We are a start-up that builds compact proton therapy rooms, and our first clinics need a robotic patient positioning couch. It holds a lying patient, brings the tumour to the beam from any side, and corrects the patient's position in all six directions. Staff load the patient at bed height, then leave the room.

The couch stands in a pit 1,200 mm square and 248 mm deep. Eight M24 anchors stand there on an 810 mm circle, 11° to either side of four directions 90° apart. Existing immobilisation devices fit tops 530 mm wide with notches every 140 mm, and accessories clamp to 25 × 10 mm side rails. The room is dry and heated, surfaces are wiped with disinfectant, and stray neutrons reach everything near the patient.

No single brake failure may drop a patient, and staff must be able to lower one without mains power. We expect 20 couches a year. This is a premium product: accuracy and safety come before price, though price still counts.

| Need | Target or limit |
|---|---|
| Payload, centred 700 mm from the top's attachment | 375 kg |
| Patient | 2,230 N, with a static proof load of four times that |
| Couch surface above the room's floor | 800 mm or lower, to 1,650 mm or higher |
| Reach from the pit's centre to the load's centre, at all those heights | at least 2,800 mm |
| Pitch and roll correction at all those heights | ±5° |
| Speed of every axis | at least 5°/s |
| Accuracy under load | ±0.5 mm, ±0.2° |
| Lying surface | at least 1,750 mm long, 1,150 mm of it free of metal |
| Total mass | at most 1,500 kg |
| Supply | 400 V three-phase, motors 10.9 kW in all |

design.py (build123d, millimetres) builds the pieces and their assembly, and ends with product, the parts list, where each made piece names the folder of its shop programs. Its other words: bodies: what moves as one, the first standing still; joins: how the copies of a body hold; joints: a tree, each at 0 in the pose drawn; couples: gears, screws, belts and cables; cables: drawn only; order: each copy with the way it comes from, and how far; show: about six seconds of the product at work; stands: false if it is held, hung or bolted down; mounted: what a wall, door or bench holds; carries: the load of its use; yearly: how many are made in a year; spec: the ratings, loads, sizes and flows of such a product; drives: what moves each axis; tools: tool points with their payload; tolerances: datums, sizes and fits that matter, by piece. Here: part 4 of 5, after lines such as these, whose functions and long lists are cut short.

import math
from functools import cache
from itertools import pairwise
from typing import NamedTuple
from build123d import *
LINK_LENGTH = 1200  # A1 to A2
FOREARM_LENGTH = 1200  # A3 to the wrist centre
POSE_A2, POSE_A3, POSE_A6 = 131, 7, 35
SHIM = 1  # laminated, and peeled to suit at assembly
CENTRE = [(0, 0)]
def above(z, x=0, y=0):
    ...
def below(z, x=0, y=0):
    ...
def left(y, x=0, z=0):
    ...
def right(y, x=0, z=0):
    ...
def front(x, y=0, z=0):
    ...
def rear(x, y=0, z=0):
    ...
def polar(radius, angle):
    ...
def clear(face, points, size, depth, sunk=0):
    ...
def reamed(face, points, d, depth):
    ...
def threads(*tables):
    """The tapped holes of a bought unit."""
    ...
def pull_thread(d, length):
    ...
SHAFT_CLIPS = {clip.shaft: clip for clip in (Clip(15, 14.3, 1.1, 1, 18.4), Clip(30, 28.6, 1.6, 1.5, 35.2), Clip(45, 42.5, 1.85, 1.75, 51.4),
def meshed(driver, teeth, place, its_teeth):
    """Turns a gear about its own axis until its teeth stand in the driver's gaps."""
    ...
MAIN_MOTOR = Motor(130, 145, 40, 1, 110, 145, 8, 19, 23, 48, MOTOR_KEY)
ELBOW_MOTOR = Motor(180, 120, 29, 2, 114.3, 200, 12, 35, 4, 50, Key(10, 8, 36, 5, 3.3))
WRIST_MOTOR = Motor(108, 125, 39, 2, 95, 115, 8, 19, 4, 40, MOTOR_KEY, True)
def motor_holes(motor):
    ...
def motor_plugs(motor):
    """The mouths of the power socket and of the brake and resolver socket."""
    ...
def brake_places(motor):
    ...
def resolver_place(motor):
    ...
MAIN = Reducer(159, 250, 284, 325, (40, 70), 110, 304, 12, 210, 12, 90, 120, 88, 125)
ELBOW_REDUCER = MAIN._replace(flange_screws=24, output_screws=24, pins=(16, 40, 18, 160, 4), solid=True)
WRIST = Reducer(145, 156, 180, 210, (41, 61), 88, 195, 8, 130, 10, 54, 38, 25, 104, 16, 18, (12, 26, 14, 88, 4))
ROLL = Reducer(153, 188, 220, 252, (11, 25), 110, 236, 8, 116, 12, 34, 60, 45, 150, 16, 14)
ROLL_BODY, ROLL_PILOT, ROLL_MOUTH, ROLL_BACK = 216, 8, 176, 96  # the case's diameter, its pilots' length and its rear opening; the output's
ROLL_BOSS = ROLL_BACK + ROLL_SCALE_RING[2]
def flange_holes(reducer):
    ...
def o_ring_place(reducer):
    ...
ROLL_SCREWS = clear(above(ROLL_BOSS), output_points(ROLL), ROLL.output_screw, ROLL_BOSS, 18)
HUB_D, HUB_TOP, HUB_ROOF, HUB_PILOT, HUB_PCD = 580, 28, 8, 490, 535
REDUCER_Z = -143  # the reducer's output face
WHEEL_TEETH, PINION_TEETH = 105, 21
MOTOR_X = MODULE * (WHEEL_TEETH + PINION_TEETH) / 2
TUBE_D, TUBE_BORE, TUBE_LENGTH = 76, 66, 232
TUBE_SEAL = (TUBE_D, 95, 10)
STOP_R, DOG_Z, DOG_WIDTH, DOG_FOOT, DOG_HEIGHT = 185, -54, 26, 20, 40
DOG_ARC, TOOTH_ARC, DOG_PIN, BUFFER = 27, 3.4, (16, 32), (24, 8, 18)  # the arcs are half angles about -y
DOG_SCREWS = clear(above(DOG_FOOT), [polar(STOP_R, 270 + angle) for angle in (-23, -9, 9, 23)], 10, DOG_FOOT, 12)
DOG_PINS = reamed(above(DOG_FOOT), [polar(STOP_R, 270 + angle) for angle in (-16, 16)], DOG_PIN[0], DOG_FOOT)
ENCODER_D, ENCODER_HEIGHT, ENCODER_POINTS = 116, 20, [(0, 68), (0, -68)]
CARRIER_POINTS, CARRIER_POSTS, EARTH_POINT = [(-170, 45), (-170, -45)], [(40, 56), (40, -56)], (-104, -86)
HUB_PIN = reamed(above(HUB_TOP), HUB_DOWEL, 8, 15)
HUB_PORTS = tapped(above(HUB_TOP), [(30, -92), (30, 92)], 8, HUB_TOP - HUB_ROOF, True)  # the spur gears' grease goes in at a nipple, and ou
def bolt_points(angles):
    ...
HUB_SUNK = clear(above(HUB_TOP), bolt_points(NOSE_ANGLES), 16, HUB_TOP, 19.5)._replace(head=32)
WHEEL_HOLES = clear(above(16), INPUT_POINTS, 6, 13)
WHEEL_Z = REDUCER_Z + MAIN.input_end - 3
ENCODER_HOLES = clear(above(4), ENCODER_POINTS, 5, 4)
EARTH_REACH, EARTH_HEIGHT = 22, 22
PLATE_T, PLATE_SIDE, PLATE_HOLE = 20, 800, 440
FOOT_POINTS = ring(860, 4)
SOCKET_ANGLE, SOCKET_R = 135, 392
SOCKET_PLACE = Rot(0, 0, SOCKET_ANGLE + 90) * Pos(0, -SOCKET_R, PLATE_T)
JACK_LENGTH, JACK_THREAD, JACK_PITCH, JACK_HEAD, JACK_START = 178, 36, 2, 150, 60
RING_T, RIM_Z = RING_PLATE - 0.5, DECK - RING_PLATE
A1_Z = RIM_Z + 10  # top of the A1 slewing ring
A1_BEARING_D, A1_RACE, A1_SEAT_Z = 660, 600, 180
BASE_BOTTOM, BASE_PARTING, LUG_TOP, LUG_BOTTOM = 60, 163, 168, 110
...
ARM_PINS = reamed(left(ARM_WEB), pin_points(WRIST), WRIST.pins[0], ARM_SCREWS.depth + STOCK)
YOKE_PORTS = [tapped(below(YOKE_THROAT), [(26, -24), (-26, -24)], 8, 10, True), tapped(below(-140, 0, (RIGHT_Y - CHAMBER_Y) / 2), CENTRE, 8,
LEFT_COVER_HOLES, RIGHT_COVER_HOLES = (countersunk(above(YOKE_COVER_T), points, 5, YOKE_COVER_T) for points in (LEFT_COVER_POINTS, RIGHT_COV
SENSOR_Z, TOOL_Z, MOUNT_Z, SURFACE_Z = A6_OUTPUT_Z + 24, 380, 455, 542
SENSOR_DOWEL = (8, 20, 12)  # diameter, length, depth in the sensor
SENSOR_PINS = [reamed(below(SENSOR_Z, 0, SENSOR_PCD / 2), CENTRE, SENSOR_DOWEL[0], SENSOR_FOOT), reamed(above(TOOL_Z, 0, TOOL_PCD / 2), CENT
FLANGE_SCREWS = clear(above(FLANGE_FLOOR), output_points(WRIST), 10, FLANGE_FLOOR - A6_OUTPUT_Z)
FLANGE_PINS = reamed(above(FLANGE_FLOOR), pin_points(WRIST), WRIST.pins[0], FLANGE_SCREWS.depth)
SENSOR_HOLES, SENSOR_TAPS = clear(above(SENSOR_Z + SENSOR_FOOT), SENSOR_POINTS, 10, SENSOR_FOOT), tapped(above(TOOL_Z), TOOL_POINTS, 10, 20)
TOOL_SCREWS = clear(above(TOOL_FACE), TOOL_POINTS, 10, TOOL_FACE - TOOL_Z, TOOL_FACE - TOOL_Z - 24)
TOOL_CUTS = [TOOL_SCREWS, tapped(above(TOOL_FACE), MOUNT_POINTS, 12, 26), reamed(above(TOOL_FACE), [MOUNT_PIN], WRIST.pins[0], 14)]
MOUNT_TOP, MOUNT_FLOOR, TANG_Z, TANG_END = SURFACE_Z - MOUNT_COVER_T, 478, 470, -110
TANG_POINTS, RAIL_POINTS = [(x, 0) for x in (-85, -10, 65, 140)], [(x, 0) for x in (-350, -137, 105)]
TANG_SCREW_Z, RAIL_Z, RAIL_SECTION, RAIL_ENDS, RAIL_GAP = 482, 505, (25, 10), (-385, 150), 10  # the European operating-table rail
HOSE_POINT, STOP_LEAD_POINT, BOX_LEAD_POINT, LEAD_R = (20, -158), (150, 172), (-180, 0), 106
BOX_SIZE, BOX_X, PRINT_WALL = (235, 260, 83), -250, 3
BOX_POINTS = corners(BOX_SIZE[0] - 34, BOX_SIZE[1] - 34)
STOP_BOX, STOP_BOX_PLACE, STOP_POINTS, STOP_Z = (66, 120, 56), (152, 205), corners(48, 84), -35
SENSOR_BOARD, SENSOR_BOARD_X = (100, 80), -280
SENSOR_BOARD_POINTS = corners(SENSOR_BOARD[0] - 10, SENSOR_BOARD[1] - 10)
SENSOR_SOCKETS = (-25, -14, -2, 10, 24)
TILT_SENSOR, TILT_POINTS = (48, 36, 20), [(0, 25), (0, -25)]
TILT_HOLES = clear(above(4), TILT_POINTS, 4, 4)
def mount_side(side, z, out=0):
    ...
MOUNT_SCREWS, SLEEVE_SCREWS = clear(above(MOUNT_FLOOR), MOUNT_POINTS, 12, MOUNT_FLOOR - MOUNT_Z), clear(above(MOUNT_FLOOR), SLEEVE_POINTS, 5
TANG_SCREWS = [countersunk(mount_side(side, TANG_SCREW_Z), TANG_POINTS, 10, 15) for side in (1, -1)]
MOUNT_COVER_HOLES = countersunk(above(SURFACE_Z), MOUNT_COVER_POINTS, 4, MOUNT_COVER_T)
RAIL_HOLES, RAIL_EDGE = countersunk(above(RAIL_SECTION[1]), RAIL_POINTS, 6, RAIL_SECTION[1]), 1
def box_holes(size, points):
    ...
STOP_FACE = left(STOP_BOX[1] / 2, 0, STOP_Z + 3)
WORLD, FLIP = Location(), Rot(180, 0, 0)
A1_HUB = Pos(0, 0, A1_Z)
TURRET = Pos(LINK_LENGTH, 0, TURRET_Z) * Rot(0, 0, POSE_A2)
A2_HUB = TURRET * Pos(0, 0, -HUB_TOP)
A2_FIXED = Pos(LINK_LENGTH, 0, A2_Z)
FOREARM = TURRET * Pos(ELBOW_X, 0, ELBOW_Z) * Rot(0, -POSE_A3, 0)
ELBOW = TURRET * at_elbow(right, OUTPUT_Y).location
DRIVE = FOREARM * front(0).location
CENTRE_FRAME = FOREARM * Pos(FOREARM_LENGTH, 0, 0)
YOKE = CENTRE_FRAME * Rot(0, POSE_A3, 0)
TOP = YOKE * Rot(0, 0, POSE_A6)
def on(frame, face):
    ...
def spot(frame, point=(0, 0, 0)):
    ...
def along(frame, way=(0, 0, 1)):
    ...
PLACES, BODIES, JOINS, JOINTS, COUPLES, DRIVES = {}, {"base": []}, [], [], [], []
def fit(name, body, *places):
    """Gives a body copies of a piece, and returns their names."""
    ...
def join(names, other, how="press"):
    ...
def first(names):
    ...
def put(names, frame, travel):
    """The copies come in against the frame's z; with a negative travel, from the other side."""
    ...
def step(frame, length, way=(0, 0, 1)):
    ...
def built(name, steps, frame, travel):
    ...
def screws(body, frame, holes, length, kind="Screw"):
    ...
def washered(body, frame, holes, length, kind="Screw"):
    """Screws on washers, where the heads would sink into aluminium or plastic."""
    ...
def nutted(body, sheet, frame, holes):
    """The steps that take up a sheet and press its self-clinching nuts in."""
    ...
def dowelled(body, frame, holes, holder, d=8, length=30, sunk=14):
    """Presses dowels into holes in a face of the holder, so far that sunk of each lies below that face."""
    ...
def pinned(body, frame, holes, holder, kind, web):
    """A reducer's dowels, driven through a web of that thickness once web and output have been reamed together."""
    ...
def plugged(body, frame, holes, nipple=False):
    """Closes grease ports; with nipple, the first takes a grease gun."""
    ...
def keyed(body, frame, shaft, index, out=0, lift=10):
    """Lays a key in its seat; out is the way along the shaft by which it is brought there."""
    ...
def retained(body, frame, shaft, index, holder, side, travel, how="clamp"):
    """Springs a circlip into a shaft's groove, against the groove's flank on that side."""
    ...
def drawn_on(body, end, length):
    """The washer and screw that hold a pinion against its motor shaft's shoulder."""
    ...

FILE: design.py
def bearing(name, inner, outer, place):
    """inner and outer are each a body, and the copy that grips that ring if one does; a ring that none grips floats in an H7 seat."""
    return [copy for end, (body, seat) in (("inner", inner), ("outer", outer)) for copy in join(fit(f"{name} {end} ring", body, place), seat)]


def hinge(name, parent, child, frame, limits=None):
    JOINTS.append({"name": name, "type": "hinge", "on": parent, "moves": child, "at": spot(frame), "axis": along(frame), **({"range": limits} if limits else {})})


def geared(body, parent, frame, drive, ratio, copy, other, **more):
    """A body that turns about the frame's z, in gear with a joint."""
    hinge(body, parent, body, frame)
    COUPLES.append({"follows": body, "drive": drive, "ratio": ratio, "between": [copy[0], other[0]], **more})


def motor(size, kind, axis, body, place, shaft):
    """One servo motor, whose rotor lies in the frame shaft; the stator and the rotor are named first."""
    names = fit(f"{size} stator", body, place) + fit(f"{size} rotor", f"{axis} rotor", shaft)
    for name, seat in zip(("brake", "second brake"), brake_places(kind)):
        names += fit(f"{size} {name}", body, place * seat)
    names += fit(f"{size} resolver", body, place * resolver_place(kind)) + fit(f"{size} release", body, place)
    DRIVES.append({"joint": axis, "by": names[:2], "brake": True, **RATINGS[axis]})
    return names


def reducer(size, kind, axis, case, output, turn):
    """The steps that take up one reducer and its O-ring; case and output are each a body and a frame."""
    names = fit(f"{size} reducer case", *case) + fit(f"{size} reducer output", *output) + fit(f"{size} reducer input", f"{axis} input", turn)
    return names, [first(names), {"put": fit("Wrist O-ring" if kind is WRIST else "Main O-ring", case[0], case[1] * o_ring_place(kind)), "from": along(case[1]), "travel": 45}]


RANGES = {"A1": [-170, 170], "A2": [-170 - POSE_A2, 170 - POSE_A2], "A3": [-13 - POSE_A3, 45 - POSE_A3], "A4": [-45, 45], "A5": [-25 - POSE_A3, 55 - POSE_A3], "A6": [-180 - POSE_A6, 180 - POSE_A6]}
# The motors give 7600 N m on A1 and A2 (12 x 795 x 0.8), 15000 on A3 (18 x 1113 x 0.75), 4050 on A4 (8.5 x 612 x 0.78) and 3850 on A5 and A6 (8.5 x 580 x 0.78).
# The drives' current limits keep them to what the reducers bear, and on A6 to what its 5 mm keys do.
# The A6 motor turns with A4 as well as with A5
RATINGS = {"A1": {"rated": 3000, "peak": 4250, "speed": 6}, "A2": {"rated": 3000, "peak": 4250, "speed": 6}, "A3": {"rated": 11000, "peak": 12250, "speed": 5},
           "A4": {"rated": 3600, "peak": 4000, "speed": 6}, "A5": {"rated": 3600, "peak": 4000, "speed": 6, "with": "A4"}, "A6": {"rated": 2800, "peak": 3200, "speed": 6, "with": "A5"}}
hinge("A1", "base", "link", A1_HUB, RANGES["A1"])
hinge("A2", "link", "turret", TURRET, RANGES["A2"])
hinge("A3", "turret", "forearm", on(FOREARM, right(0)), RANGES["A3"])
hinge("A4", "forearm", "wrist", on(CENTRE_FRAME, front(0)), RANGES["A4"])
hinge("A5", "wrist", "yoke", on(CENTRE_FRAME, left(0)), RANGES["A5"])
hinge("A6", "yoke", "top", YOKE, RANGES["A6"])


def stop_dog(body, seat, holder):
    """A dog with its dowels and screws, on a face of the holder."""
    dog = fit("Stop dog", body, seat)
    return dog, [dowelled(body, seat, DOG_PINS._replace(face=above(0)), holder, *DOG_PIN, DOG_PIN[1] / 2), put(dog, seat, 60), screws(body, seat, DOG_SCREWS, 25)]


def end_stop(body, frame, holder):
    """The standing dog and the buffers of A1 or A2, and the shim for its reducer."""
    seat = frame * Pos(0, 0, DOG_Z)
    dog, steps = stop_dog(body, seat, holder)
    buffers = fit("Buffer", body, *[seat * Rot(0, 0, 270 + side * TOOTH_ARC) * Pos(STOP_R, side * BUFFER[1] / 2, DOG_FOOT + 1) for side in (1, -1)])
    return [*steps, put(join(buffers, dog, "glue"), WORLD, 60), put(fit("Reducer shim", body, frame * Pos(0, 0, REDUCER_Z)), WORLD, 220)]


def grommet(body, pipe, frame):
    return put(join(fit("Tube grommet", body, frame), pipe), frame, 15)


def drive_unit(axis, body, hub_frame, lower, lower_frame, pipe, top_of_tube):
    """Builds the drive unit of A1 or A2 on the bench, and lowers it over its cable tube."""
    low, wheel_frame, shaft = hub_frame * Pos(0, 0, REDUCER_Z), hub_frame * Pos(0, 0, WHEEL_Z), hub_frame * Pos(MOTOR_X, 0, HUB_TOP)
    gearbox, steps = reducer("Main", MAIN, axis, (body, low), (lower, lower_frame * Pos(0, 0, REDUCER_Z)), low)
    wheel, hub = fit("Main wheel", f"{axis} input", wheel_frame), fit("Hub", body, hub_frame)
    servo = motor("Main", MAIN_MOTOR, axis, body, shaft * Rot(0, 0, 90), shaft)
    pinion, end = fit("Main pinion", f"{axis} rotor", hub_frame * Pos(MOTOR_X, 0, WHEEL_Z)), hub_frame * Pos(MOTOR_X, 0, WHEEL_Z) * FLIP
    geared(f"{axis} input", body, low, axis, MAIN.ratio, gearbox[2:], gearbox[1:], unit=True)
    geared(f"{axis} rotor", body, shaft, f"{axis} input", -WHEEL_TEETH / PINION_TEETH, pinion, wheel)
    steps += [put(wheel, WORLD, 30), screws(f"{axis} input", wheel_frame, WHEEL_HOLES, 25),
              *built(f"{axis} hub", [first(hub), *stop_dog(body, on(hub_frame, below(HUB_ROOF)), hub)[1]], WORLD, 130), screws(body, low, flange_holes(MAIN), 50),
              *built(f"{axis} motor", [first(servo), put(pinion, WORLD, -35), *drawn_on(f"{axis} rotor", end, 16)], WORLD, 70), screws(body, shaft, motor_holes(MAIN_MOTOR), 30),
              dowelled(body, hub_frame, HUB_PIN, hub), plugged(body, hub_frame, HUB_PORTS, True)]
    top = hub_frame * Pos(0, 0, HUB_TOP)
    encoder = fit("Encoder case", body, top) + join(fit("Encoder ring", lower, top * Pos(0, 0, 1)), pipe, "glue")
    return [*built(f"{axis} drive", steps, WORLD, 260), put(join(fit("Tube seal", body, top * Pos(0, 0, -TUBE_SEAL[2])), hub), WORLD, 45), put(encoder, WORLD, 40), screws(body, top, ENCODER_HOLES, 12),
            grommet(lower, pipe, lower_frame * Pos(0, 0, top_of_tube)), grommet(lower, pipe, lower_frame * Pos(0, 0, top_of_tube - TUBE_LENGTH) * FLIP)]


def base_steps():
    base, feet, floor = fit("Base", "base", WORLD), [Pos(x, y, PLATE_T) for x, y in FOOT_POINTS], Pos(0, 0, RIM_Z)
    pipe, floor_ring = join(fit("Cable tube", "base", Pos(0, 0, BASE_BOTTOM)), base), fit("Floor ring", "base", floor)
    stand = [first(base), screws("base", WORLD, clear(STRAP_TAPS.face, STRAP_TAPS.points, 10, 0), 12), put(fit("Levelling sleeve", "base", *feet), WORLD, 160), put(fit("Lock nut", "base", *[Pos(x, y, LUG_BOTTOM) for x, y in FOOT_POINTS]), WORLD, -100),
             put(pipe, WORLD, 180), *end_stop("base", A1_HUB, base), put(fit("Race shim", "base", Pos(0, 0, A1_SEAT_Z - SHIM)), WORLD, 120),
             put(fit("A1 outer race", "base", A1_HUB) + fit("A1 inner race", "link", A1_HUB), WORLD, 120), *drive_unit("A1", "link", A1_HUB, "base", A1_HUB, pipe, BASE_BOTTOM + TUBE_LENGTH - A1_Z),
             screws("base", WORLD, BASE_SCREWS, 45), *washered("link", A1_HUB, HUB_SUNK._replace(points=bolt_points(BEAM_SKIPPED)), 40), dowelled("base", WORLD, reamed(above(RIM_Z), RING_DOWELS[::2], 8, 14), base, sunk=13),
             put(floor_ring, WORLD, 280), screws("base", floor, RING_HOLES, 35), put(join(fit("Hub seal", "base", Pos(0, 0, A1_Z + 4)), floor_ring), WORLD, 40)]
    wall = on(SOCKET_PLACE, right(0))
    outlet = [first(fit("Socket bracket", "base", SOCKET_PLACE)), put(fit("Socket", "base", SOCKET_PLACE), wall, 30), put(fit("Socket box", "base", SOCKET_PLACE), wall, -50), screws("base", SOCKET_PLACE, SOCKET_HOLES, 16)]
    return [first(fit("Foundation plate", "base", WORLD)), *built("socket", outlet, WORLD, 30), screws("base", SOCKET_PLACE, BRACKET_HOLES, 12), *built("base", stand, WORLD, 100),
            put(fit("Washer M20", "base", *[p * Pos(0, 0, JACK_LENGTH) for p in feet]), WORLD, 70), put(fit("Screw M20x200", "base", *[p * Pos(0, 0, JACK_LENGTH + 3) for p in feet]), WORLD, 210)]


def link_steps():
    beam, shell = fit("Beam", "link", WORLD), fit("Link shell", "link", WORLD)
    frame = join(fit("Lid frame", "link", LID_PLACE), shell, "glue")
    pipe = join(fit("Cable tube", "link", Pos(LINK_LENGTH, 0, BEAM_PARTING)), beam)
    steps = [put(beam, WORLD, 260), screws("link", WORLD, BEAM_BOLTS, 90), put(pipe, WORLD, 180), *end_stop("link", A2_FIXED, beam),
             put(fit("A2 inner race", "link", A2_FIXED) + fit("A2 outer race", "turret", A2_HUB), WORLD, 130), screws("link", A2_FIXED, A2_RING_HOLES, 55), put(fit("Post", "link", *POST_PLACES), WORLD, 40),
             *(put(fit(name, "link", Pos(x, y, REST_PAD), Pos(x, -y, REST_PAD)), WORLD, 20) for name, (x, y, _) in RESTS.items()),
             *built("shell", [first(shell), {"group": "lid frame", "steps": nutted("link", frame, LID_PLACE, FRAME_NUTS)}, {"put": ["@lid frame"], "path": [step(LID_PLACE, -40), step(WORLD, -200)]}], WORLD, 260), screws("link", LID_PLACE, TAB_HOLES, 12, "Button screw")]
    steps += [{"put": fit("Cable clamp", "link", Pos(RELIEF_X, 0, GIRDER_FLOOR)), "path": [[0, 0, 2], [BEAM_HATCH[0] + 70 - RELIEF_X, 0, 0], [0, 0, -95]]}, screws("link", WORLD, RELIEF_SCREWS, 25, "Hex screw")]
    for side in (1, -1):
        seat = bush_face(side, BUSH_SEAT)
        steps += [put(fit("Side bush", "link", seat.location), seat.location, 70), screws("link", WORLD, clear(seat.offset(BUSH_LENGTH - BUSH_RECESS), CENTRE, 10, BUSH_LENGTH), 65)]
    return [*steps, *drive_unit("A2", "turret", A2_HUB, "link", A2_FIXED, pipe, BEAM_PARTING + TUBE_LENGTH - A2_Z), *washered("turret", A2_HUB, HUB_SUNK, 40), screws("link", WORLD, BEAM_SCREWS, 40)]


MODULE_FRAME, BRAKE_FRAME = on(TURRET, MODULE_FACE), TURRET * Pos(BRAKE_BOARD_X, 0, CARRIER_HEIGHT - CARRIER_T + STANDOFF[1])
ELBOW_MOTOR_FRAME = ELBOW * Pos(0, 0, PLANET_Z + PLANET_LENGTH) * Rot(0, 0, 180)


def turret_steps():
    carrier = fit("Board carrier", "turret", TURRET)
    boards = [*nutted("turret", carrier, TURRET, CARRIER_NUTS), nutted("turret", carrier, TURRET, SHELF_NUTS)[1], put(join(fit("Standoff", "turret", *[BRAKE_FRAME * Pos(x, y, -STANDOFF[1]) for x, y in BRAKE_BOARD_POINTS]), carrier), WORLD, -20),
              put(fit("Resolver module", "turret", MODULE_FRAME), MODULE_FRAME, 110), screws("turret", MODULE_FRAME, MODULE_HOLES, 8),
              put(fit("Brake board", "turret", BRAKE_FRAME), WORLD, 20), screws("turret", BRAKE_FRAME, clear(above(BOARD_T), BRAKE_BOARD_POINTS, 3, BOARD_T), 6, "Pan screw")]
    planet = ELBOW * Pos(0, 0, PLANET_Z)
    gearbox, module = reducer("Elbow", ELBOW_REDUCER, "A3", ("turret", ELBOW), ("forearm", on(FOREARM, right(OUTPUT_Y))), ELBOW)
    stage = fit("Planetary case", "turret", planet) + fit("Planetary output", "A3 input", planet) + fit("Planetary sun", "A3 rotor", planet)
    geared("A3 input", "turret", ELBOW, "A3", -MAIN.ratio, gearbox[2:], gearbox[1:], unit=True)
    geared("A3 rotor", "turret", ELBOW, "A3 input", PLANET_RATIO, stage[2:], stage[1:], unit=True)
    module += [put(fit("Input hub", "A3 input", ELBOW), ELBOW, 30), screws("A3 input", ELBOW, INPUT_HUB_HOLES, 16),
               *built("planetary stage", [first(stage), put(fit("Elbow adapter", "turret", ELBOW), ELBOW, -70), screws("turret", ELBOW, ADAPTER_HOLES[1], 25)], ELBOW, 45), screws("turret", ELBOW, ADAPTER_HOLES[0], 25)]
    earth = [put(fit("Earth lug", "turret", TURRET * Pos(*EARTH_POINT)), WORLD, 20), screws("turret", TURRET, clear(above(2), [EARTH_POINT], 6, 2), 12)]
    posts, loom = fit("Carrier post", "turret", *[TURRET * Pos(x, y) for x, y in CARRIER_POSTS]), TURRET * Pos(0, 0, CARRIER_HEIGHT)
    turret, hole = fit("Turret", "turret", TURRET), on(TURRET, CABLE_HOLE_FACE)
    return [*earth, put(posts, WORLD, 20), *built("boards", boards, WORLD, 260), screws("turret", TURRET, CARRIER_HOLES, 12), screws("turret", TURRET, SHELF_HOLES, 12), put(fit("Loom clamp", "turret", loom), WORLD, 20),
            screws("turret", loom, LOOM_HOLES, 30), put(turret, WORLD, 270), screws("turret", TURRET, TURRET_BOLTS, 80), put(join(fit("Elbow grommet", "turret", hole), turret), hole, 25),
            *built("A3 drive", module, ELBOW, -260), *fixed(gearbox, "turret", ELBOW, ELBOW_REDUCER, 50, "Elbow scale ring")]


def apex(frame):
    """The frame of the mitre gear on a shaft in the forearm."""
    return frame * Pos(0, 0, FOREARM_LENGTH) * FLIP


def reversed_at(frame, z):
    return frame * Pos(0, 0, z) * FLIP


A5_STUB_FRAME = meshed(apex(DRIVE), LARGE_MITRE.teeth, on(CENTRE_FRAME, left(0)), LARGE_MITRE.teeth)
LOWER_CROSS = meshed(apex(DRIVE), SMALL_MITRE.teeth, on(CENTRE_FRAME, right(0)), SMALL_MITRE.teeth)
IDLER = meshed(LOWER_CROSS, TRAIN_TEETH, on(YOKE, right(0, 0, TRAIN_PITCH)), TRAIN_TEETH)
UPPER_CROSS = meshed(IDLER, TRAIN_TEETH, on(YOKE, right(0, 0, 2 * TRAIN_PITCH)), TRAIN_TEETH)
A6_STUB_FRAME = meshed(UPPER_CROSS, SMALL_MITRE.teeth, YOKE * Pos(0, 0, 2 * TRAIN_PITCH), SMALL_MITRE.teeth)
A4_FRAME, A5_FRAME, A6_FRAME = on(CENTRE_FRAME, rear(A4_OUTPUT_X)), on(CENTRE_FRAME, right(A5_OUTPUT_Y)), on(YOKE, below(A6_OUTPUT_Z))
READ_HEADS = {"A3": on(FOREARM, left(OUTPUT_Y - READ_GAP, -ELBOW_READ_R)), "A4": A4_FRAME * Pos(*HEAD_POINT, ROLL_BOSS + 1), "A6": TOP * Pos(READ_R, 0, A6_OUTPUT_Z - READ_GAP)}
WRIST_SHAFTS = ("A4 input", "middle shaft", "inner shaft")
WRIST_MOTOR_FRAMES = [DRIVE * Pos(x, y, CASE_FRONT) * Rot(0, 0, turn) for (x, y), turn in zip(WRIST_MOTOR_POINTS, (-90, -90, 0))]


def read_head(axis, body, travel, seat=READ_SEAT):
    """A read head and its lock nut; seat is the nut's distance from the tip."""
    frame = READ_HEADS[axis]
    return [put(fit("Read head", body, frame), frame, travel), put(fit("Read head nut", body, frame * Pos(0, 0, seat)), frame, travel)]


def shimmed(body, frame, d, seat, travel):
    """The shim behind a mitre gear, whose apex is the frame's origin."""
    return put(fit(f"Shim {d}", body, frame * Pos(0, 0, seat - SHIM)), frame, travel)


def fixed(gearbox, body, frame, kind, length, ring_name):
    """A reducer's flange screws, and the ring that goes over them."""
    return [screws(body, frame, flange_holes(kind), length), put(join(fit(ring_name, body, frame * Pos(0, 0, READ_GAP + 1)), gearbox), frame, -25)]


def stub(axis, name, shaft, gear_name, frame, case, output, turn, seat, ring_name):
    """The A5 or A6 reducer with the stub shaft and mitre gear of its input."""
    body = f"{axis} input"
    gearbox, steps = reducer("Wrist", WRIST, axis, case, output, turn)
    axle = join(fit(name, body, frame), gearbox[2:])
    gear = join(fit(gear_name, body, frame), axle)
    geared(body, case[0], frame, axis, -WRIST.ratio, gearbox[2:], gearbox[1:], unit=True)
    steps += built(f"{axis} stub", [first(axle), shimmed(body, frame, shaft.keys[0][1], seat, -seat), keyed(body, frame, shaft, 0), keyed(body, frame, shaft, 1), put(gear, frame, -seat)], frame, -80)
    return gear, [*built(f"{axis} reducer", steps, frame, 140), *fixed(gearbox, *case, WRIST, 35, ring_name)]


def cross_shaft(body, parent, frame):
    """A cross shaft with its two bearings."""
    axle = fit("Cross shaft", body, frame)
    near, far = (bearing("6002", (body, axle), (parent, []), frame * Pos(0, 0, z)) for z in (CROSS_NEAR, CROSS_FAR))
    return axle, [first(axle), put(near, frame, -35), put(far, frame, 35), shimmed(body, frame, 15, SMALL_SEAT, -25), keyed(body, frame, CROSS_SHAFT, 0)]


def clipped(body, frame, bore):
    """A circlip grips the floor of its groove by its own spring."""
    return put(join(fit("Small circlip", body, frame * Pos(0, 0, CROSS_CLIP_Z)), bore, "clamp"), frame, 40)


def a4_steps():
    """The spindle and its bearing, the collar, and the A4 reducer with its encoder: each comes over the shafts from behind."""
    axis = on(CENTRE_FRAME, front(0))
    spindle, collar = fit("Wrist spindle", "wrist", axis), fit("Collar", "forearm", axis)
    seals = [first(spindle), put(join(fit("Shaft seal", "wrist", axis * Pos(0, 0, SPINDLE_FLOOR - SPINDLE_SEAL[2])), spindle), axis, 90), put(fit("Wrist O-ring", "wrist", axis * Pos(0, 0, SPINDLE_GROOVE)), axis, 20)]
    gearbox = fit("A4 reducer case", "forearm", A4_FRAME) + fit("A4 reducer output", "wrist", A4_FRAME) + fit("A4 reducer input", "A4 input", A4_FRAME * Rot(0, 0, 180))
    geared("A4 input", "forearm", DRIVE, "A4", -ROLL.ratio, gearbox[2:], gearbox[1:], unit=True)
    return [*built("spindle", seals, DRIVE, -790), screws("wrist", axis, SPINDLE_SCREWS, 30), put(bearing("61928", ("wrist", spindle), ("forearm", []), axis * Pos(0, 0, SPINDLE_SEAT)), DRIVE, -760),
            retained("wrist", axis, SPINDLE, 0, spindle, 1, -760, "snap"),
            *built("collar", [first(collar), dowelled("forearm", axis, COLLAR_PIN, collar, 8, 40, 12)], DRIVE, -780), put(gearbox, DRIVE, -700), screws("wrist", A4_FRAME, ROLL_SCREWS, 110),
            put(join(fit("A4 scale ring", "wrist", A4_FRAME * Pos(0, 0, ROLL_BACK)), gearbox[1:]), DRIVE, -600), put(fit("Head bracket", "forearm", A4_FRAME), A4_FRAME, 50), screws("forearm", A4_FRAME, HEAD_BRACKET_HOLES[0], 20),
            *read_head("A4", "forearm", 40, HEAD_BRACKET_TOP - ROLL_BOSS - 1)]

def wrist_steps():
    # The wrist is a differential: the middle shaft also turns with A4, the inner one with A4 and A5, and the lower cross shaft with A5. Each couple names only its own axis
    housing, yoke = fit("Wrist housing", "wrist", CENTRE_FRAME), fit("Yoke", "yoke", YOKE)
    shafts = [fit(name, body, DRIVE) for name, body in zip(("Outer shaft", "Middle shaft", "Inner shaft"), WRIST_SHAFTS)]
    large, small = join(fit("Large mitre gear", "middle shaft", apex(DRIVE)), shafts[1]), join(fit("Small mitre gear", "inner shaft", apex(DRIVE)), shafts[2])
    neck = on(CENTRE_FRAME, rear(NECK_SEAT))
    steadies = [put(join(fit("Steady bush", "middle shaft", DRIVE * Pos(0, 0, z)), shafts[1]), DRIVE, SHAFT_ENDS[1] + 5 - z if k else SHAFT_STARTS[1] - 20 - z) for k, z in enumerate(STEADY_STATIONS)]
    cartridge = [first(shafts[1]), *steadies, put(join(fit("Inner bush", "middle shaft", DRIVE * Pos(0, 0, SHAFT_ENDS[1])), shafts[1]), DRIVE, 25),
                 retained("middle shaft", DRIVE, MIDDLE_SHAFT, 2, shafts[1], 1, 45), keyed("middle shaft", DRIVE, MIDDLE_SHAFT, 1),
                 *built("large mitre", [first(large), shimmed("middle shaft", apex(DRIVE), 45, LARGE_SEAT, 35), put(bearing("6209", ("middle shaft", large), ("wrist", []), neck), neck, 35)], DRIVE, 65),
                 put(shafts[2], DRIVE, 1000), shimmed("inner shaft", apex(DRIVE), 15, SMALL_SEAT, -30), keyed("inner shaft", DRIVE, INNER_SHAFT, 1, 30, 4), put(small, DRIVE, 30)]
    outer = [first(shafts[0]), put(join(fit("Outer bush", "A4 input", DRIVE * Pos(0, 0, SHAFT_STARTS[0])), shafts[0]), DRIVE, -30), keyed("A4 input", DRIVE, OUTER_SHAFT, 1)]
    steps = [first(housing), *(plugged("wrist", CENTRE_FRAME, port) for port in BODY_PORTS), *built("shafts", cartridge, DRIVE, -230), {"put": join(fit("Circlip", "wrist", neck * Pos(0, 0, NECK_BEARING.width)), housing, "clamp"), "from": along(neck), "travel": 920},
             *a4_steps(), *built("outer shaft", outer, DRIVE, -600)]

    a5_gear, a5 = stub("A5", "A5 stub", A5_STUB, "Large mitre gear", A5_STUB_FRAME, ("wrist", A5_FRAME), ("yoke", on(YOKE, right(A5_OUTPUT_Y))), reversed_at(A5_STUB_FRAME, A5_OUTPUT_Y), A5_SEAT, "Cover ring")
    geared("middle shaft", "forearm", apex(DRIVE), "A5 input", -1, large, a5_gear)
    outward, inward = on(YOKE, left(0)), on(CENTRE_FRAME, right(0))
    steps += [*a5, *built("yoke", [first(yoke), *(plugged("yoke", YOKE, ports) for ports in YOKE_PORTS)], YOKE, 260),
              put(join(fit("Wrist plug", "yoke", outward), yoke), outward, 50), *washered("yoke", YOKE, ARM_SCREWS, 35), pinned("yoke", YOKE, ARM_PINS, yoke, WRIST, ARM_SCREWS.depth)]

    trunnion = fit("Wrist trunnion", "wrist", inward)
    lower, lower_steps = cross_shaft("lower cross shaft", "wrist", LOWER_CROSS)
    upper, upper_steps = cross_shaft("upper cross shaft", "yoke", UPPER_CROSS)
    lower_gear, upper_gear = join(fit("Small mitre gear", "lower cross shaft", LOWER_CROSS), lower), join(fit("Small mitre gear", "upper cross shaft", UPPER_CROSS), upper)
    train, geared_up = [], []
    for body, frame, axle in (("lower cross shaft", LOWER_CROSS, lower), ("upper cross shaft", UPPER_CROSS, upper)):
        train.append(fit("Train gear", body, frame * Pos(0, 0, TRAIN_Y)))
        geared_up += [put(fit("Train spacer", body, frame * Pos(0, 0, CROSS_CLIP_Z)), frame, 35), keyed(body, frame, CROSS_SHAFT, 1, 30), put(train[-1], frame, 30), retained(body, frame, CROSS_SHAFT, 0, axle, -1, 15)]
    pin, idler = join(fit("Idler pin", "yoke", IDLER * Pos(0, 0, -RIGHT_Y - 0.5 - IDLER_PIN[1])), yoke), fit("Idler gear", "idler", IDLER * Pos(0, 0, TRAIN_Y))
    idler_rings = bearing("6201", ("yoke", pin), ("idler", idler), IDLER * Pos(0, 0, CHAMBER_Y + IDLER_SPACER[2]))
    steps += [*built("trunnion", [first(trunnion), *built("lower cross shaft", lower_steps, inward, 140), clipped("wrist", inward, trunnion), put(lower_gear, inward, -25)], inward, 170), screws("wrist", inward, WRIST_TRUNNION_HOLES, 50),
              put(bearing("6015", ("wrist", trunnion), ("yoke", []), inward * Pos(0, 0, JOURNAL)), inward, 50), *built("upper cross shaft", upper_steps, inward, 170), clipped("yoke", UPPER_CROSS, yoke),
              {"put": upper_gear, "path": [step(outward, 20), step(YOKE, 130)]}, *geared_up, put(pin, inward, 50), put(fit("Idler spacer", "yoke", IDLER * Pos(0, 0, CHAMBER_Y)), inward, 30),
              *built("idler", [first(idler), put(idler_rings, inward, 20)], inward, 30)]

    a6_gear, a6 = stub("A6", "A6 stub", A6_STUB, "Small mitre gear", A6_STUB_FRAME, ("yoke", A6_FRAME), ("top", on(TOP, below(A6_OUTPUT_Z))), reversed_at(A6_STUB_FRAME, A6_OUTPUT_Z - 2 * TRAIN_PITCH), SMALL_SEAT, "Scale ring")
    geared("upper cross shaft", "yoke", UPPER_CROSS, "A6 input", -1, upper_gear, a6_gear)
    geared("idler", "yoke", IDLER, "upper cross shaft", -1, idler, train[1])
    geared("lower cross shaft", "wrist", LOWER_CROSS, "idler", -1, train[0], idler)
    geared("inner shaft", "forearm", apex(DRIVE), "lower cross shaft", -1, small, lower_gear)
    cover = on(YOKE, right(RIGHT_Y))
    return shafts, [*steps, *a6, put(fit("Right wrist cover", "yoke", cover), cover, 20), screws("yoke", cover, RIGHT_COVER_HOLES, 16, "Flat screw")]


def forearm_steps():
    arm, case = fit("Forearm", "forearm", FOREARM), fit("Gear case", "forearm", DRIVE)
    shafts, wrist = wrist_steps()
    motors, wheels = [first(case), plugged("forearm", DRIVE, CASE_PORTS, True), dowelled("forearm", DRIVE, CASE_PINS, case, 8, 20, 10)], [put(fit("Wheel spacer", "A4 input", DRIVE * Pos(0, 0, CASE_FLOOR - WHEEL_SPACER[2])), DRIVE, -90)]
    for k, (axis, body, shaft) in enumerate(zip(("A4", "A5", "A6"), WRIST_SHAFTS, (OUTER_SHAFT, MIDDLE_SHAFT, INNER_SHAFT))):
        rotor = meshed(DRIVE, SHAFT_TEETH, DRIVE * Pos(*WRIST_MOTOR_POINTS[k]), SHAFT_PINION_TEETH)
        servo = motor("Wrist", WRIST_MOTOR, axis, "forearm", WRIST_MOTOR_FRAMES[k], rotor * Pos(0, 0, CASE_FRONT))
        pinion = fit(f"{axis} pinion", f"{axis} rotor", rotor * Pos(0, 0, PINION_STATIONS[k]))
        wheel = fit(f"{axis} wheel", body, reversed_at(DRIVE, WHEEL_STATIONS[k] + WHEEL_LENGTH) if k else DRIVE * Pos(0, 0, WHEEL_STATIONS[k]))
        geared(f"{axis} rotor", "forearm", rotor * FLIP if k else rotor, body, -SHAFT_TEETH / SHAFT_PINION_TEETH, pinion, wheel)
        motors += [*built(f"{axis} motor", [first(servo), put(pinion, DRIVE, -45), *drawn_on(f"{axis} rotor", reversed_at(rotor, PINION_STATIONS[k]), PINION_SCREWS[k])], DRIVE, 100),
                   screws("forearm", WRIST_MOTOR_FRAMES[k], motor_holes(WRIST_MOTOR), 30)]
        if shaft is INNER_SHAFT:
            wheels += [put(fit(name, body, DRIVE * Pos(0, 0, z)), DRIVE, -70) for name, z in (("Thrust washer", THRUST_SHIM_Z + SHIM), ("Shim 15", THRUST_SHIM_Z))]
        wheels += [*([retained(body, DRIVE, shaft, 1, shafts[k], -1, -70)] if k else []), keyed(body, DRIVE, shaft, 0, -80), put(wheel, DRIVE, -90), retained(body, DRIVE, shaft, 0, shafts[k], 1, -70)]
    seat = on(CENTRE_FRAME, front(FLUTE_FLOOR))
    flutes = [{"put": fit("Screw M8x45", "forearm", seat * Pos(x, y)), "path": [step(seat, 60), step(seat, 120, (x, y, 0))]} for x, y in COLLAR_POINTS]
    steps = [first(arm), dowelled("forearm", FOREARM, FOREARM_REAR[1], arm, sunk=13),
             *built("wrist", wrist, DRIVE, 700), *flutes, *built("wrist motors", motors, DRIVE, -790), screws("forearm", DRIVE, CASE_SCREWS, 45),
             put(bearing("61909", ("A4 input", shafts[0]), ("forearm", case), DRIVE * Pos(0, 0, CASE_FLOOR)), DRIVE, -90),
             put(fit("Retaining washer", "forearm", *[on(DRIVE, RETAINING_TAPS.face) * Pos(x, y) for x, y in RETAINING_POINTS]), DRIVE, -90), screws("forearm", DRIVE, RETAINING_SCREWS, 8), *wheels,
             put(bearing("6901", ("inner shaft", shafts[2]), ("forearm", []), DRIVE * Pos(0, 0, SHAFT_STARTS[2])), DRIVE, -20),
             put(fit("Gear case cover", "forearm", DRIVE), DRIVE, -440), screws("forearm", DRIVE, CASE_COVER_HOLES, 16)]
    outward, inward = on(FOREARM, left(0)), on(FOREARM, right(0))
    trunnion = fit("Elbow trunnion", "forearm", inward)
    servo = motor("Elbow", ELBOW_MOTOR, "A3", "turret", ELBOW_MOTOR_FRAME, ELBOW * Pos(0, 0, PLANET_Z + PLANET_LENGTH))
    return arm, [*built("forearm", steps, DRIVE, 420), put(join(fit("Elbow plug", "forearm", outward), arm), outward, 65), *washered("forearm", FOREARM, CHEEK_SCREWS, 45),
                 pinned("forearm", FOREARM, CHEEK_PINS, arm, ELBOW_REDUCER, CHEEK_PINS.depth), *read_head("A3", "forearm", 60),
                 put(servo, inward, 290), screws("turret", ELBOW_MOTOR_FRAME, motor_holes(ELBOW_MOTOR), 30),
                 *built("elbow trunnion", [first(trunnion), put(bearing("61840", ("forearm", trunnion), ("turret", []), inward * Pos(0, 0, TRUNNION_SEAT)), inward, -45),
                                           retained("forearm", inward, ELBOW_TRUNNION, 0, trunnion, 1, -20, "snap")], inward, 105), screws("forearm", inward, TRUNNION_HOLES, 30)]


SPACER = (3, 5.5, 10, 6)  # thread, across flats, length, stud
SENSOR_BOARD_FRAME = on(TOP, below(MOUNT_Z - SPACER[2], SENSOR_BOARD_X))
STOP_FRAME, GLAND_FRAME = TOP * Pos(*STOP_BOX_PLACE, MOUNT_Z), TOP * Pos(*HOSE_POINT, MOUNT_Z)


def top_steps():
    mount = [first(fit("Top mount", "top", TOP)), put(fit("Coupler sleeve", "top", TOP), TOP, -30), screws("top", TOP, SLEEVE_SCREWS, 35), put(fit("Hose gland", "top", GLAND_FRAME), TOP, -30),
             put(fit("Board spacer", "top", *[SENSOR_BOARD_FRAME * Pos(x, y, -SPACER[2]) for x, y in SENSOR_BOARD_POINTS]), TOP, -20), put(fit("Sensor board", "top", SENSOR_BOARD_FRAME), TOP, -20),
             screws("top", SENSOR_BOARD_FRAME, clear(above(BOARD_T), SENSOR_BOARD_POINTS, 3, BOARD_T), 6, "Pan screw")]
    box, button = TOP * Pos(BOX_X, 0, MOUNT_Z), on(STOP_FRAME, STOP_FACE)
    stop = [first(fit("Stop housing", "top", STOP_FRAME)), put(fit("Stop button", "top", button), button, 45),
            {"put": fit("Stop button nut", "top", button * Pos(0, 0, -PRINT_WALL - 6)), "path": [step(button, -35), step(TOP, 60)]}]
    flange, sensor, tool = (fit(name, "top", TOP) for name in ("Sensor flange", "Force sensor", "Tool flange"))
    tilt = TOP * Pos(0, 0, MOUNT_FLOOR)
    steps = [put(flange, TOP, 60), *washered("top", TOP, FLANGE_SCREWS, 35), pinned("top", TOP, FLANGE_PINS, flange, WRIST, FLANGE_PINS.depth), *read_head("A6", "top", 80),
             *built("sensor", [first(sensor), *(dowelled("top", TOP, pin, sensor, *SENSOR_DOWEL) for pin in SENSOR_PINS)], TOP, 50), screws("top", TOP, SENSOR_HOLES, 30), put(tool, TOP, 30), screws("top", TOP, TOOL_SCREWS, 40),
             dowelled("top", TOP, TOOL_CUTS[2], tool, *WRIST.pins[:2], 13), *built("mount", mount, TOP, 140), *washered("top", TOP, MOUNT_SCREWS, 45), put(fit("Inclinometer", "top", tilt), TOP, 70), screws("top", tilt, TILT_HOLES, 12),
             put(fit("Board box", "top", box), TOP, -30), screws("top", box, box_holes(BOX_SIZE, BOX_POINTS), 16), *built("stop", stop, TOP, -30), screws("top", STOP_FRAME, box_holes(STOP_BOX, STOP_POINTS), 16),
             put(fit("Couch top", "top", TOP), TOP, 100)]
    for side, tang in zip((1, -1), TANG_SCREWS):
        wall, rail = on(TOP, mount_side(side, RAIL_Z)), on(TOP, mount_side(side, RAIL_Z, RAIL_GAP))
        steps += [screws("top", TOP, tang, 40, "Flat screw"), put(fit("Rail spacer", "top", *[wall * Pos(x, y) for x, y in RAIL_POINTS]), wall, 20), put(fit("Side rail", "top", rail), rail, 20), screws("top", rail, RAIL_HOLES, 30, "Flat screw")]
    return [*steps, put(fit("Mount cover", "top", TOP), TOP, 20), screws("top", TOP, MOUNT_COVER_HOLES, 12, "Flat screw")]


CLAMP_FRAMES = [on(FOREARM, right(-CHEEK_HALF)), on(FOREARM, right(-CLAMP_PAD, CLAMP_X))]


def cover_steps(arm):
    """The covers go on last, once the cables are in."""
    steps = []
    for name, holes in zip(("Elbow cap", "Hose cap"), MAGNET_HOLES):
        seat = on(FOREARM, holes.face)
        magnets, cap = join(fit("Magnet", "forearm", *[seat * Pos(x, y, -MAGNET[1]) for x, y in holes.points]), arm, "glue"), fit(name, "forearm", seat)
        steps += [put(join(magnets, cap, "magnet"), seat, 20), *(built("hose cap", nutted("forearm", cap, seat, CAP_NUTS), seat, 20) if name == "Hose cap" else [put(cap, seat, 20)])]
    for frame, length in zip(CLAMP_FRAMES, (16, 20)):
        steps += [put(fit("Hose clamp", "forearm", frame), frame, 20), *washered("forearm", frame, CLAMP_HOLES, length)]
    steps += [put(fit(f"Flat screw M{h.thread}x{BLANKING_LENGTHS[h.thread]}", "forearm", on(FOREARM, h.face) * Pos(0, 0, -0.1)), on(FOREARM, h.face), 20) for h in (*LIFTING_HOLES, *BACK_HOLES, *PLUG_HOLES)]
    saddle, hatch, gland = FOREARM * SADDLE_PLACE, on(FOREARM, HATCH_FACE), on(TURRET, HOOD_MOUTH)
    steps += [{"put": fit("Elbow cable clamp", "forearm", saddle), "path": [step(saddle, 16), step(saddle, 235, (230, -45, 0)), step(saddle, 92, (0, -1, 0)), step(saddle, -130)]},
              *(screws("forearm", FOREARM, holes, 30, "Flat screw") for holes in SADDLE_SCREWS), put(fit("Forearm hatch", "forearm", hatch), hatch, 20), screws("forearm", hatch, HATCH_HOLES, 12, "Flat screw")]
    hood = [first(fit("Hood", "turret", TURRET)), put(fit("Hood gland", "turret", gland), gland, HOOD_NIPPLE + 4),
            {"put": fit("Gland nut", "turret", gland * Pos(0, 0, -HOOD_BOSS[1] - HOOD_NUT[1])), "path": [step(gland, -20), step(WORLD, -70)]}, put(fit("Turret lid", "turret", TURRET), WORLD, -30)]
    for x, y in HOOD_POINTS:
        under = on(TURRET, roof_face(x, y, ROOF_LID_R - 0.01)) * FLIP
        hood.append(put(fit("Hood screw", "turret", under), under, 20))
    cover = on(YOKE, left(LEFT_Y))
    return [*steps, *built("turret lid", hood, WORLD, 60), *(screws("turret", TURRET, h, 12, "Flat screw") for h in ROOF_LID_HOLES),
            put(fit("Left wrist cover", "yoke", cover), cover, 20), screws("yoke", cover, LEFT_COVER_HOLES, 16, "Flat screw"),
            put(fit("Link lid", "link", LID_PLACE), LID_PLACE, 20), screws("link", LID_PLACE, LID_HOLES, 12, "Flat screw"),
            {"put": fit("Belly pan", "link", WORLD), "path": [[0, 0, -16], [90, 0, 0], [0, 0, -12], [1300, 0, 0]]},
            *washered("link", WORLD, PAN_HOLES, 16, "Hex screw")]


def order_of_assembly():
    steps = [*base_steps(), *link_steps(), *turret_steps()]
    arm, hanging = forearm_steps()
    return [*steps, *hanging, *top_steps(), *cover_steps(arm)]


ORDER = order_of_assembly()


# ---------------------------------------------------------------- cables
X, Y, Z = Vector(1, 0, 0), Vector(0, 1, 0), Vector(0, 0, 1)
FRAMES = {"base": WORLD, "link": WORLD, "turret": TURRET, "forearm": FOREARM, "yoke": YOKE, "top": TOP}


def via(body, *stations):
    """Stations are a point and a heading in the body's frame."""
    return [[body, spot(FRAMES[body], point), along(FRAMES[body], heading)] for point, heading in stations]


def mouth(body, frame, point=(0, 0, 0), heading=-Z):
    """Where a cable enters a socket that faces along the frame's z."""
    return [[body, spot(frame, point), along(frame, heading)]]


def back(way):
    return [[body, point, [-v for v in heading]] for body, point, heading in way[::-1]]


def strand(way, column, row):
    """One cable of the trunk; its way also says how the bundle's width lies, and whether it is flat or round there."""
    return [station for body, point, heading, across, form in way for station in via(body, (Plane(point, across, heading).from_local_coords(form(column, row)), heading))]


def bundled(way, across, point):
    """The cable at that point of a round bundle, which follows its way without twisting; across is its x at the start."""
    stations, before = [], Vector(way[0][2])
    for body, centre, heading in way:
        ahead = Vector(heading)
        across, before = across - (before + ahead) * across.dot(ahead) / (1 + before.dot(ahead)), ahead
        stations.append([body, spot(Plane(centre, across, ahead).location, point), heading])
    return stations


def cable(d, *lengths, finish="black rubber"):
    return {"d": d, "finish": finish, "through": [station for length in lengths for station in length]}


OUT, ACROSS = Vector(polar(1, SOCKET_ANGLE)), Vector(polar(1, SOCKET_ANGLE - 90))
# The trunk is one harness of torsion cable for 180 degrees a metre, held only at the socket's box, once in the girder and on the turret's carrier.
# It runs as a round bundle for 950 before the girder's clamp and for 1130 after it, so that 170 degrees are 180 a metre at A1, and 150 at A2.
THROUGH_A1 = [*(("base", OUT * (SOCKET_R - BRACKET_T - depth) + Z * (PLATE_T + SOCKET_Z), -OUT, ACROSS, flat_way) for depth in (10, SOCKET_BOX[2])), ("base", OUT * 290 + Z * 40, -OUT - Z * 0.1, ACROSS, flat_way),
              ("base", OUT * 200 + Z * 33, -OUT - Z * 0.08, ACROSS, flat_way), ("base", OUT * 52 + Z * 26, -OUT, ACROSS, round_way), ("base", Z * 78, Z, ACROSS, round_way), ("link", Z * 340, Z, X, round_way)]
PAST_A1_MOTOR = [("link", (0, -55, 395), -Y, X, round_way), ("link", (55, -110, 395), X, Y, round_way), ("link", (220, -110, 385), X - Z * 0.1, Y, round_way)]
UNDER_POT, POT_BEND, POT_SHIFT = 303, 45, 6  # the bundle's height under the beam's end, and its bend into the cable tube
THROUGH_A2 = [*(("link", (RELIEF_X + end * RELIEF_SIZE[0], 0, BUNDLE_Z), X, Y, clamped_way) for end in (-1, 1)),
              *(("link", (x, 0, z), X, (0, *polar(1, twist)), round_way) for x, z, twist in ((620, BUNDLE_Z, 18), (760, BUNDLE_Z, 36), (925, UNDER_POT, 58), (1050, UNDER_POT, 75), (LINK_LENGTH + POT_SHIFT - POT_BEND, UNDER_POT, 90))),
              ("link", (LINK_LENGTH + POT_SHIFT, 0, UNDER_POT + POT_BEND), Z, -X, round_way), ("link", (LINK_LENGTH, 0, 475), Z, polar(1, 194), round_way), ("turret", Z * 76, Z, polar(1, 76), round_way),
              *(("turret", Z * (CARRIER_HEIGHT + z), Z, Y, clamped_way) for z in (0, LOOM_CLAMP[2]))]
# From the forearm's clamp back to the turret. The bundle hangs in a loop across the barrel's front, 50 longer than it need be here; A3's range takes up 33 of that at most.
OVER_A3 = [*(mouth("forearm", FOREARM * SADDLE_PLACE, (end * SADDLE_SIZE[0] / 2, 0, SADDLE_BUNDLE), -X)[0] for end in (1, -1)),
           *via("forearm", ((262, 165, -86), (-1, 0.1, -0.1)), ((190, 150, -112), (-1, -1, -0.15)), ((176, 79, -97), (0.15, -0.9, 0.3))), *via("turret", ((562, -80, 168), (-0.1, -1, 0.1))),
           *mouth("turret", on(TURRET, CABLE_HOLE_FACE), (-3, -1, -8), (-0.15, 0, -1)),
           *via("turret", ((481, -118, 222), (-0.1, -0.1, 1)), ((452, -112, 281), (-0.7, 0.15, 0.7)), ((340, -85, 314), (-1, 0.3, -0.05)), ((170, -34, 294), (-1, 0.2, -0.1)))]


def plug(body, frame, kind, index):
    return mouth(body, on(frame, motor_plugs(kind)[index]))


def module_socket(column, row):
    return mouth("turret", MODULE_FRAME, (20 * column, 30 * row, 34))


def board_socket(name):
    return mouth("turret", BRAKE_FRAME, (*BRAKE_SOCKETS[name], BOARD_T + 10))


def over_a3(k):
    (across, up), _ = ELBOW_WAYS[k]
    return back(bundled(OVER_A3, Vector(along(FOREARM, Y)), (across, -up)))


def up_the_loom(k):
    """Through one of the thin ways of the loom's clamp."""
    return via("turret", *(((*THIN_WAYS[k][0], CARRIER_HEIGHT + z), Z) for z in (0, LOOM_CLAMP[2])))


def wrist_plug(k, index):
    """Straight into the plug on a wrist motor."""
    socket = on(WRIST_MOTOR_FRAMES[k], motor_plugs(WRIST_MOTOR)[index])
    return mouth("forearm", socket, (0, 0, 50)) + mouth("forearm", socket)


def trunk(column, row):
    return strand([*THROUGH_A1, *PAST_A1_MOTOR, *THROUGH_A2], column, row)

A1_MOTOR_FRAME, A2_MOTOR_FRAME = (hub * Pos(MOTOR_X, 0, HUB_TOP) * Rot(0, 0, 90) for hub in (A1_HUB, A2_HUB))
# From the forearm's clamp round to the plugs of A4, A5 and A6, for power and for signals
WRIST_TAILS = [[via("forearm", ((502, 138, -98), X), ((534, 119, -71), (0, -0.57, 0.82))), via("forearm", ((505, 126, -96), X), ((540, 99, -70), (0, -0.7, 0.7)))],
               [via("forearm", ((530, 142, -104), (1, -0.1, 0.1)), ((606, 20, -84), (0, -1, 0.2))), via("forearm", ((530, 148, -90), (1, -0.1, 0.1)), ((622, 15, -72), (0, -1, 0.2)))],
               [via("forearm", ((500, 130, -110), X), ((536, 99, -93), (0, -0.9, 0.5))), via("forearm", ((500, 134, -121), X), ((534, 101, -112), (0, -1, 0.25)))]]
WRIST_POWER, WRIST_SIGNALS = ((1, 0), (0, 2), (-1, 1)), ((2, 3), (4, 5), (3, 4))  # each motor's column in the trunk, or its thin way; and its way over A3
POWER_CABLES = [[strand(THROUGH_A1, 2, 1), via("link", ((32, 52, 386), (0.1, 1, 0.2)), ((76, 126, 391), X)), plug("link", A1_MOTOR_FRAME, MAIN_MOTOR, 0)],
                [trunk(1, 1), via("turret", ((-12, 54, 272), Y), ((5, 100, 215), (0.3, 0.2, -1)), ((30, 128, 140), (0.7, 0.35, -0.65)), ((70, 137, 123), X)), plug("turret", A2_MOTOR_FRAME, MAIN_MOTOR, 0)],
                [trunk(-2, -1), via("turret", ((24, -62, 268), (0.4, -0.9, -0.1)), ((170, -128, 180), (1, -0.1, -0.2))), plug("turret", ELBOW_MOTOR_FRAME, ELBOW_MOTOR, 0)],
                *([trunk(column, -1), over_a3(way), WRIST_TAILS[k][0], wrist_plug(k, 0)] for k, (column, way) in enumerate(WRIST_POWER))]
CONTROL_CABLES = [[trunk(0, 1), via("turret", ((-68, 12, 276), (-1, 0.25, 0))), board_socket("cabinet brakes")], [trunk(-1, 1), via("turret", ((-66, -14, 274), (-1, -0.1, 0))), board_socket("cabinet logic")],
                  [trunk(-2, 1), via("turret", ((-44, -52, 272), (-0.6, -1, 0)), ((-62, -100, 215), (-0.2, -0.1, -1)), ((-98, -80, 75), (-0.2, 0.25, -1)), ((EARTH_POINT[0], EARTH_POINT[1] + EARTH_REACH, EARTH_HEIGHT), -Z))],
                  [back(board_socket("module brakes")), via("turret", ((-72, 60, 258), Y), ((-56, 96, 215), (0.4, 0, -1)), ((-46, 72, 150), (-0.2, -0.8, -0.6))), module_socket(2, 1)]]
SIGNAL_CABLES = [[back(plug("link", A1_MOTOR_FRAME, MAIN_MOTOR, 1)), via("link", ((180, 118, 388), X), ((385, 48, 352), (1, -0.5, -0.2))), strand(THROUGH_A2, 2, -1), via("turret", ((12, 46, 252), (0.1, 1, 0)), ((8, 78, 205), (-0.2, 0, -1)), ((-50, 48, 114), (-1, -0.5, -0.2))), module_socket(1, 0)],
                 [back(plug("turret", A2_MOTOR_FRAME, MAIN_MOTOR, 1)), via("turret", ((112, 116, 105), (-1, 0, -0.4)), ((-30, 75, 100), (-1, -0.6, 0.1))), module_socket(2, 0)],
                 [back(plug("turret", ELBOW_MOTOR_FRAME, ELBOW_MOTOR, 1)), via("turret", ((150, -142, 195), (-1, 0, -0.2)), ((-30, -70, 120), (-1, 0.6, -0.2))), module_socket(-2, 0)],
                 *([back(module_socket(-k, 1)), via("turret", ((-62, -20 * k - 6 * (2 - k), 140), (1, 0.2 * k - 0.5, 0))), up_the_loom(thin), over_a3(way), WRIST_TAILS[k][1], wrist_plug(k, 1)] for k, (thin, way) in enumerate(WRIST_SIGNALS)),
                 [back(board_socket("module logic")), via("turret", ((-95, -66, 244), -Y), ((-90, -90, 205), (0.2, 0, -1)), ((-68, -62, 105), (0, 0.6, -1))), module_socket(-2, -1)]]
ENCODER_LEADS = [[via("link", ((-51, 0, A1_Z + HUB_TOP + ENCODER_HEIGHT), Z), ((-30, 70, 360), (0.4, 1, 0)), ((70, 135, 362), X), ((230, 112, 374), (1, -0.3, 0)), ((390, 28, 344), (1, -0.45, -0.1))), strand(THROUGH_A2, 2, 0),
                  via("turret", ((-2, 44, 244), Y), ((-14, 72, 205), (-0.2, 0, -1)), ((-60, 38, 150), (-1, -0.7, -0.4))), module_socket(1, 1)],
                 [via("turret", ((-48, 20, ENCODER_HEIGHT), Z), ((-75, 20, 78), (-1, 0, 0.2))), module_socket(1, -1)],
                 [back(module_socket(-1, 0)), via("turret", ((-45, -34, 125), (1, -0.1, 0.8))), up_the_loom(1), over_a3(7), via("forearm", ((393, 165, -100), (0, 1, 0.3)), ((376, 180, -95), (-1, 0.05, 0.1)), ((250, 190, -74), (-1, 0.2, 0.1))),
                  *(mouth("forearm", on(FOREARM, CHEEK_LEAD_WAY.face), (0, 0, z), Z) for z in (-CHEEK_LEAD_WAY.depth, -12)), via("forearm", ((90, 246, -38), (-1, 0, 0.25)), ((-133, 247, 0), -X)), mouth("forearm", READ_HEADS["A3"], (0, 0, READ_LENGTH))],
                 [back(module_socket(0, 0)), via("turret", ((-50, -24, 135), (0.8, -0.5, 0.9))), up_the_loom(0), over_a3(6), via("forearm", ((490, 150, -84), (1, 0, 0.2)), ((640, 110, -20), (1, -0.4, 0.4))),
                  mouth("forearm", READ_HEADS["A4"], (0, 0, READ_LENGTH))]]
# The hose's two loops, behind the turret and beside the wrist, pay out enough for every pose of A3 to A6.
HOSE = [*(mouth("turret", on(TURRET, HOOD_MOUTH), (0, 0, z), Z) for z in (-HOOD_NIPPLE, HOOD_GLAND[1])), via("turret", ((-227, -40, 258), (-0.6, -0.6, -0.55)), ((-203, -190, 140), (0.6, -0.8, -0.4)), ((-60, -305, 112), (1, -0.35, 0.05))),
        *(mouth("forearm", frame, (0, 0, CLAMP_HEIGHT), X) for frame in CLAMP_FRAMES), via("yoke", ((20, -265, -70), (1, -0.05, 0)), ((215, -215, 110), (0, 0.3, 1))), mouth("top", GLAND_FRAME, (0, 0, -35), Z), mouth("top", GLAND_FRAME, (0, 0, GLAND_LENGTH), Z)]
HOSE_CORE = [back(board_socket("hose")), via("turret", ((-50, -28, 262), (0.8, 0.1, 0.6)), ((-12, -6, 305), (0.2, 0.3, 1)), ((-42, 0, 339), (-1, 0, -0.1))), mouth("turret", on(TURRET, HOOD_MOUTH), (0, 0, -HOOD_NIPPLE), Z)]


def to_sensor_board(k):
    """Along the mount's channel, and down into the board box."""
    y = SENSOR_SOCKETS[k] / 2.2
    return via("top", ((-140, -y, 500), -X), ((BOX_LEAD_POINT[0] + 6, -y, 466), -Z)) + mouth("top", SENSOR_BOARD_FRAME, (SENSOR_BOARD[0] / 2, SENSOR_SOCKETS[k], BOARD_T + 4), -X)


TOP_LEADS = [[via("top", ((STOP_BOX_PLACE[0], 231, MOUNT_Z + STOP_Z + 3), -Y), ((*STOP_LEAD_POINT, MOUNT_Z), Z), ((*STOP_LEAD_POINT, MOUNT_FLOOR + 2), Z), ((110, 145, 508), (-1, -0.6, 0))), to_sensor_board(0)],
             [via("top", ((READ_R, 0, A6_OUTPUT_Z - READ_GAP + READ_LENGTH), Z), ((LEAD_R, 0, 365), Z), ((LEAD_R, 0, MOUNT_FLOOR + 2), Z), ((75, 8, 508), -X)), to_sensor_board(1)],
             [via("top", ((-TILT_SENSOR[0] / 2, 0, MOUNT_FLOOR + 14), -X), ((-80, 1, 502), -X)), to_sensor_board(2)],
             [via("top", ((-78, 0, 355), -X), ((-LEAD_R, 0, 383), Z), ((-LEAD_R, 0, MOUNT_FLOOR), Z)), to_sensor_board(3)]]
HOSE_END = [mouth("top", GLAND_FRAME, (0, 0, GLAND_LENGTH), Z), via("top", ((-5, -135, 505), (-1, 1, 0))), to_sensor_board(4)]

# ---------------------------------------------------------------- the parts list
WHITE, GREY, BLACK = "#f1eee6 paint", "#8d8f90 paint", "#141416 paint"
MADE = [("ductile iron", WHITE, ["Beam", "Turret"]), ("ductile iron", "#4a4c4e paint", ["Base"]),
        ("aluminium A356", WHITE, ["Forearm", "Wrist housing", "Yoke"]), ("aluminium A356", GREY, ["Hub"]),
        ("mild steel S235", "#4a4c4e paint", ["Foundation plate"]), ("structural steel S355", GREY, ["Floor ring"]), ("mild steel S235", "zinc steel", ["Cable tube"]),
        ("steel C45", "zinc steel", ["Levelling sleeve"]), ("aluminium 7075-T6", "aluminium", ["Elbow trunnion", "Wrist spindle", "Tool flange"]), ("steel C45", "blackened steel", ["Input hub", "Elbow plug", "Wrist trunnion", "Wrist plug"]),
        ("alloy steel 42CrMo4", "steel", ["Outer shaft", "Middle shaft", "Inner shaft", "Cross shaft", "A5 stub", "A6 stub"]), ("alloy steel 42CrMo4", "blackened steel", ["Stop dog"]),
        ("case-hardening steel 16MnCr5", "steel", ["Main wheel", "Main pinion", "A4 wheel", "A5 wheel", "A6 wheel", "A4 pinion", "A5 pinion", "A6 pinion", "Train gear", "Idler gear"]),
        ("galvanised steel DX51D", "zinc steel", ["Socket bracket", "Board carrier", "Lid frame"]), ("steel DC01", WHITE, ["Elbow cap", "Hose cap"]),
        ("stainless steel 303", "stainless steel", ["Side bush"]), ("stainless steel 304", "stainless steel", ["Side rail"]),
        ("aluminium 6061-T6", "aluminium", ["Elbow adapter", "Gear case", "Gear case cover", "Head bracket", "Top mount"]), ("aluminium 6061-T6", WHITE, ["Collar", "Cover ring", "Left wrist cover", "Right wrist cover"]),
        ("aluminium 6061-T6", BLACK, ["Sensor flange", "Coupler sleeve"]), ("aluminium 5052-H32", WHITE, ["Turret lid", "Link lid", "Forearm hatch"]), ("aluminium 5052-H32", "aluminium", ["Mount cover"]),
        ("ABS", WHITE, ["Link shell", "Belly pan"]), ("PA12", WHITE, ["Hood", "Board box"]), ("PA12", BLACK, ["Stop housing"]), ("FR4", "green plastic", ["Brake board", "Sensor board"])]


def bought(name, finish, grams, material="steel", **more):
    return {"bought": name, "finish": finish, "material": material, "grams": grams, **more}


def unit(name, finish, parts, **taps):
    """The parts of one bought unit, with their grams; taps go by a part's last word."""
    return {part: bought(name, finish, grams, **({"threads": threads(*taps[word])} if (word := part.split()[-1]) in taps else {})) for part, grams in parts.items()}


def male(d, pitch, start, end):
    return [{"male": True, "d": d, "pitch": pitch, "from": [0, 0, start], "to": [0, 0, end]}]


# The screws of the reducers and slewing rings are class 12.9, on hard washers where they bear on aluminium; there M10 are drawn to 32 kN, M12 to 46 and M16 to 70. All screws on turning parts get thread locker.
STANDARDS = {"Screw": "ISO4762", "Flat screw": "ISO10642", "Button screw": "ISO7380", "Pan screw": "ISO7045", "Hex screw": "ISO4017", "Washer": "ISO7089", "Clinch nut": "CLINCH"}
BOUGHT = {
    **{name: {"bought": f"{STANDARDS[kind]} {name.split()[-1]}"} for name in PLACES if (kind := name.rpartition(" M")[0]) in STANDARDS},
    **{name: bought(f"parallel key DIN 6885 A {name.split()[-1]}", "steel", grams) for name, grams in (("Key 5x5x12", 2), ("Key 8x7x16", 6))},
    **{name: {"bought": f"ISO2338 {name.split()[-1]}"} for name in ("Dowel 8x20", "Dowel 8x30", "Dowel 8x40", "Dowel 16x32")},
    **{f"Dowel {d}x{length}": bought(f"hardened pull dowel ISO 8735 {d} m6 x {length}, thread M{d // 2}", "steel", grams, threads=threads(pull_thread(d, length))) for (d, length, *_), grams in ((WRIST.pins, 20), (ELBOW_REDUCER.pins, 56))},
    **{f"Shim {d}": bought(f"shim rings DIN 988 {d} x {outside}, picked to about {thickness}", "steel", round(0.006 * (outside**2 - d**2), 1)) for d, (_, outside, thickness) in MITRE_SHIMS.items()},
    **{f"Shaft clip {d}": bought(f"circlip DIN 471 {d} x {SHAFT_CLIPS[d].thickness:g}", "blackened steel", grams, "spring steel", flexible=True) for d, grams in ((15, 0.7), (30, 3.3), (45, 7.5))},
    **{f"Shaft clip {d}": bought(f"circlip DIN 471 {d} x {SHAFT_CLIPS[d].thickness:g}", "blackened steel", grams, "spring steel") for d, grams in ((140, 110), (200, 230))},
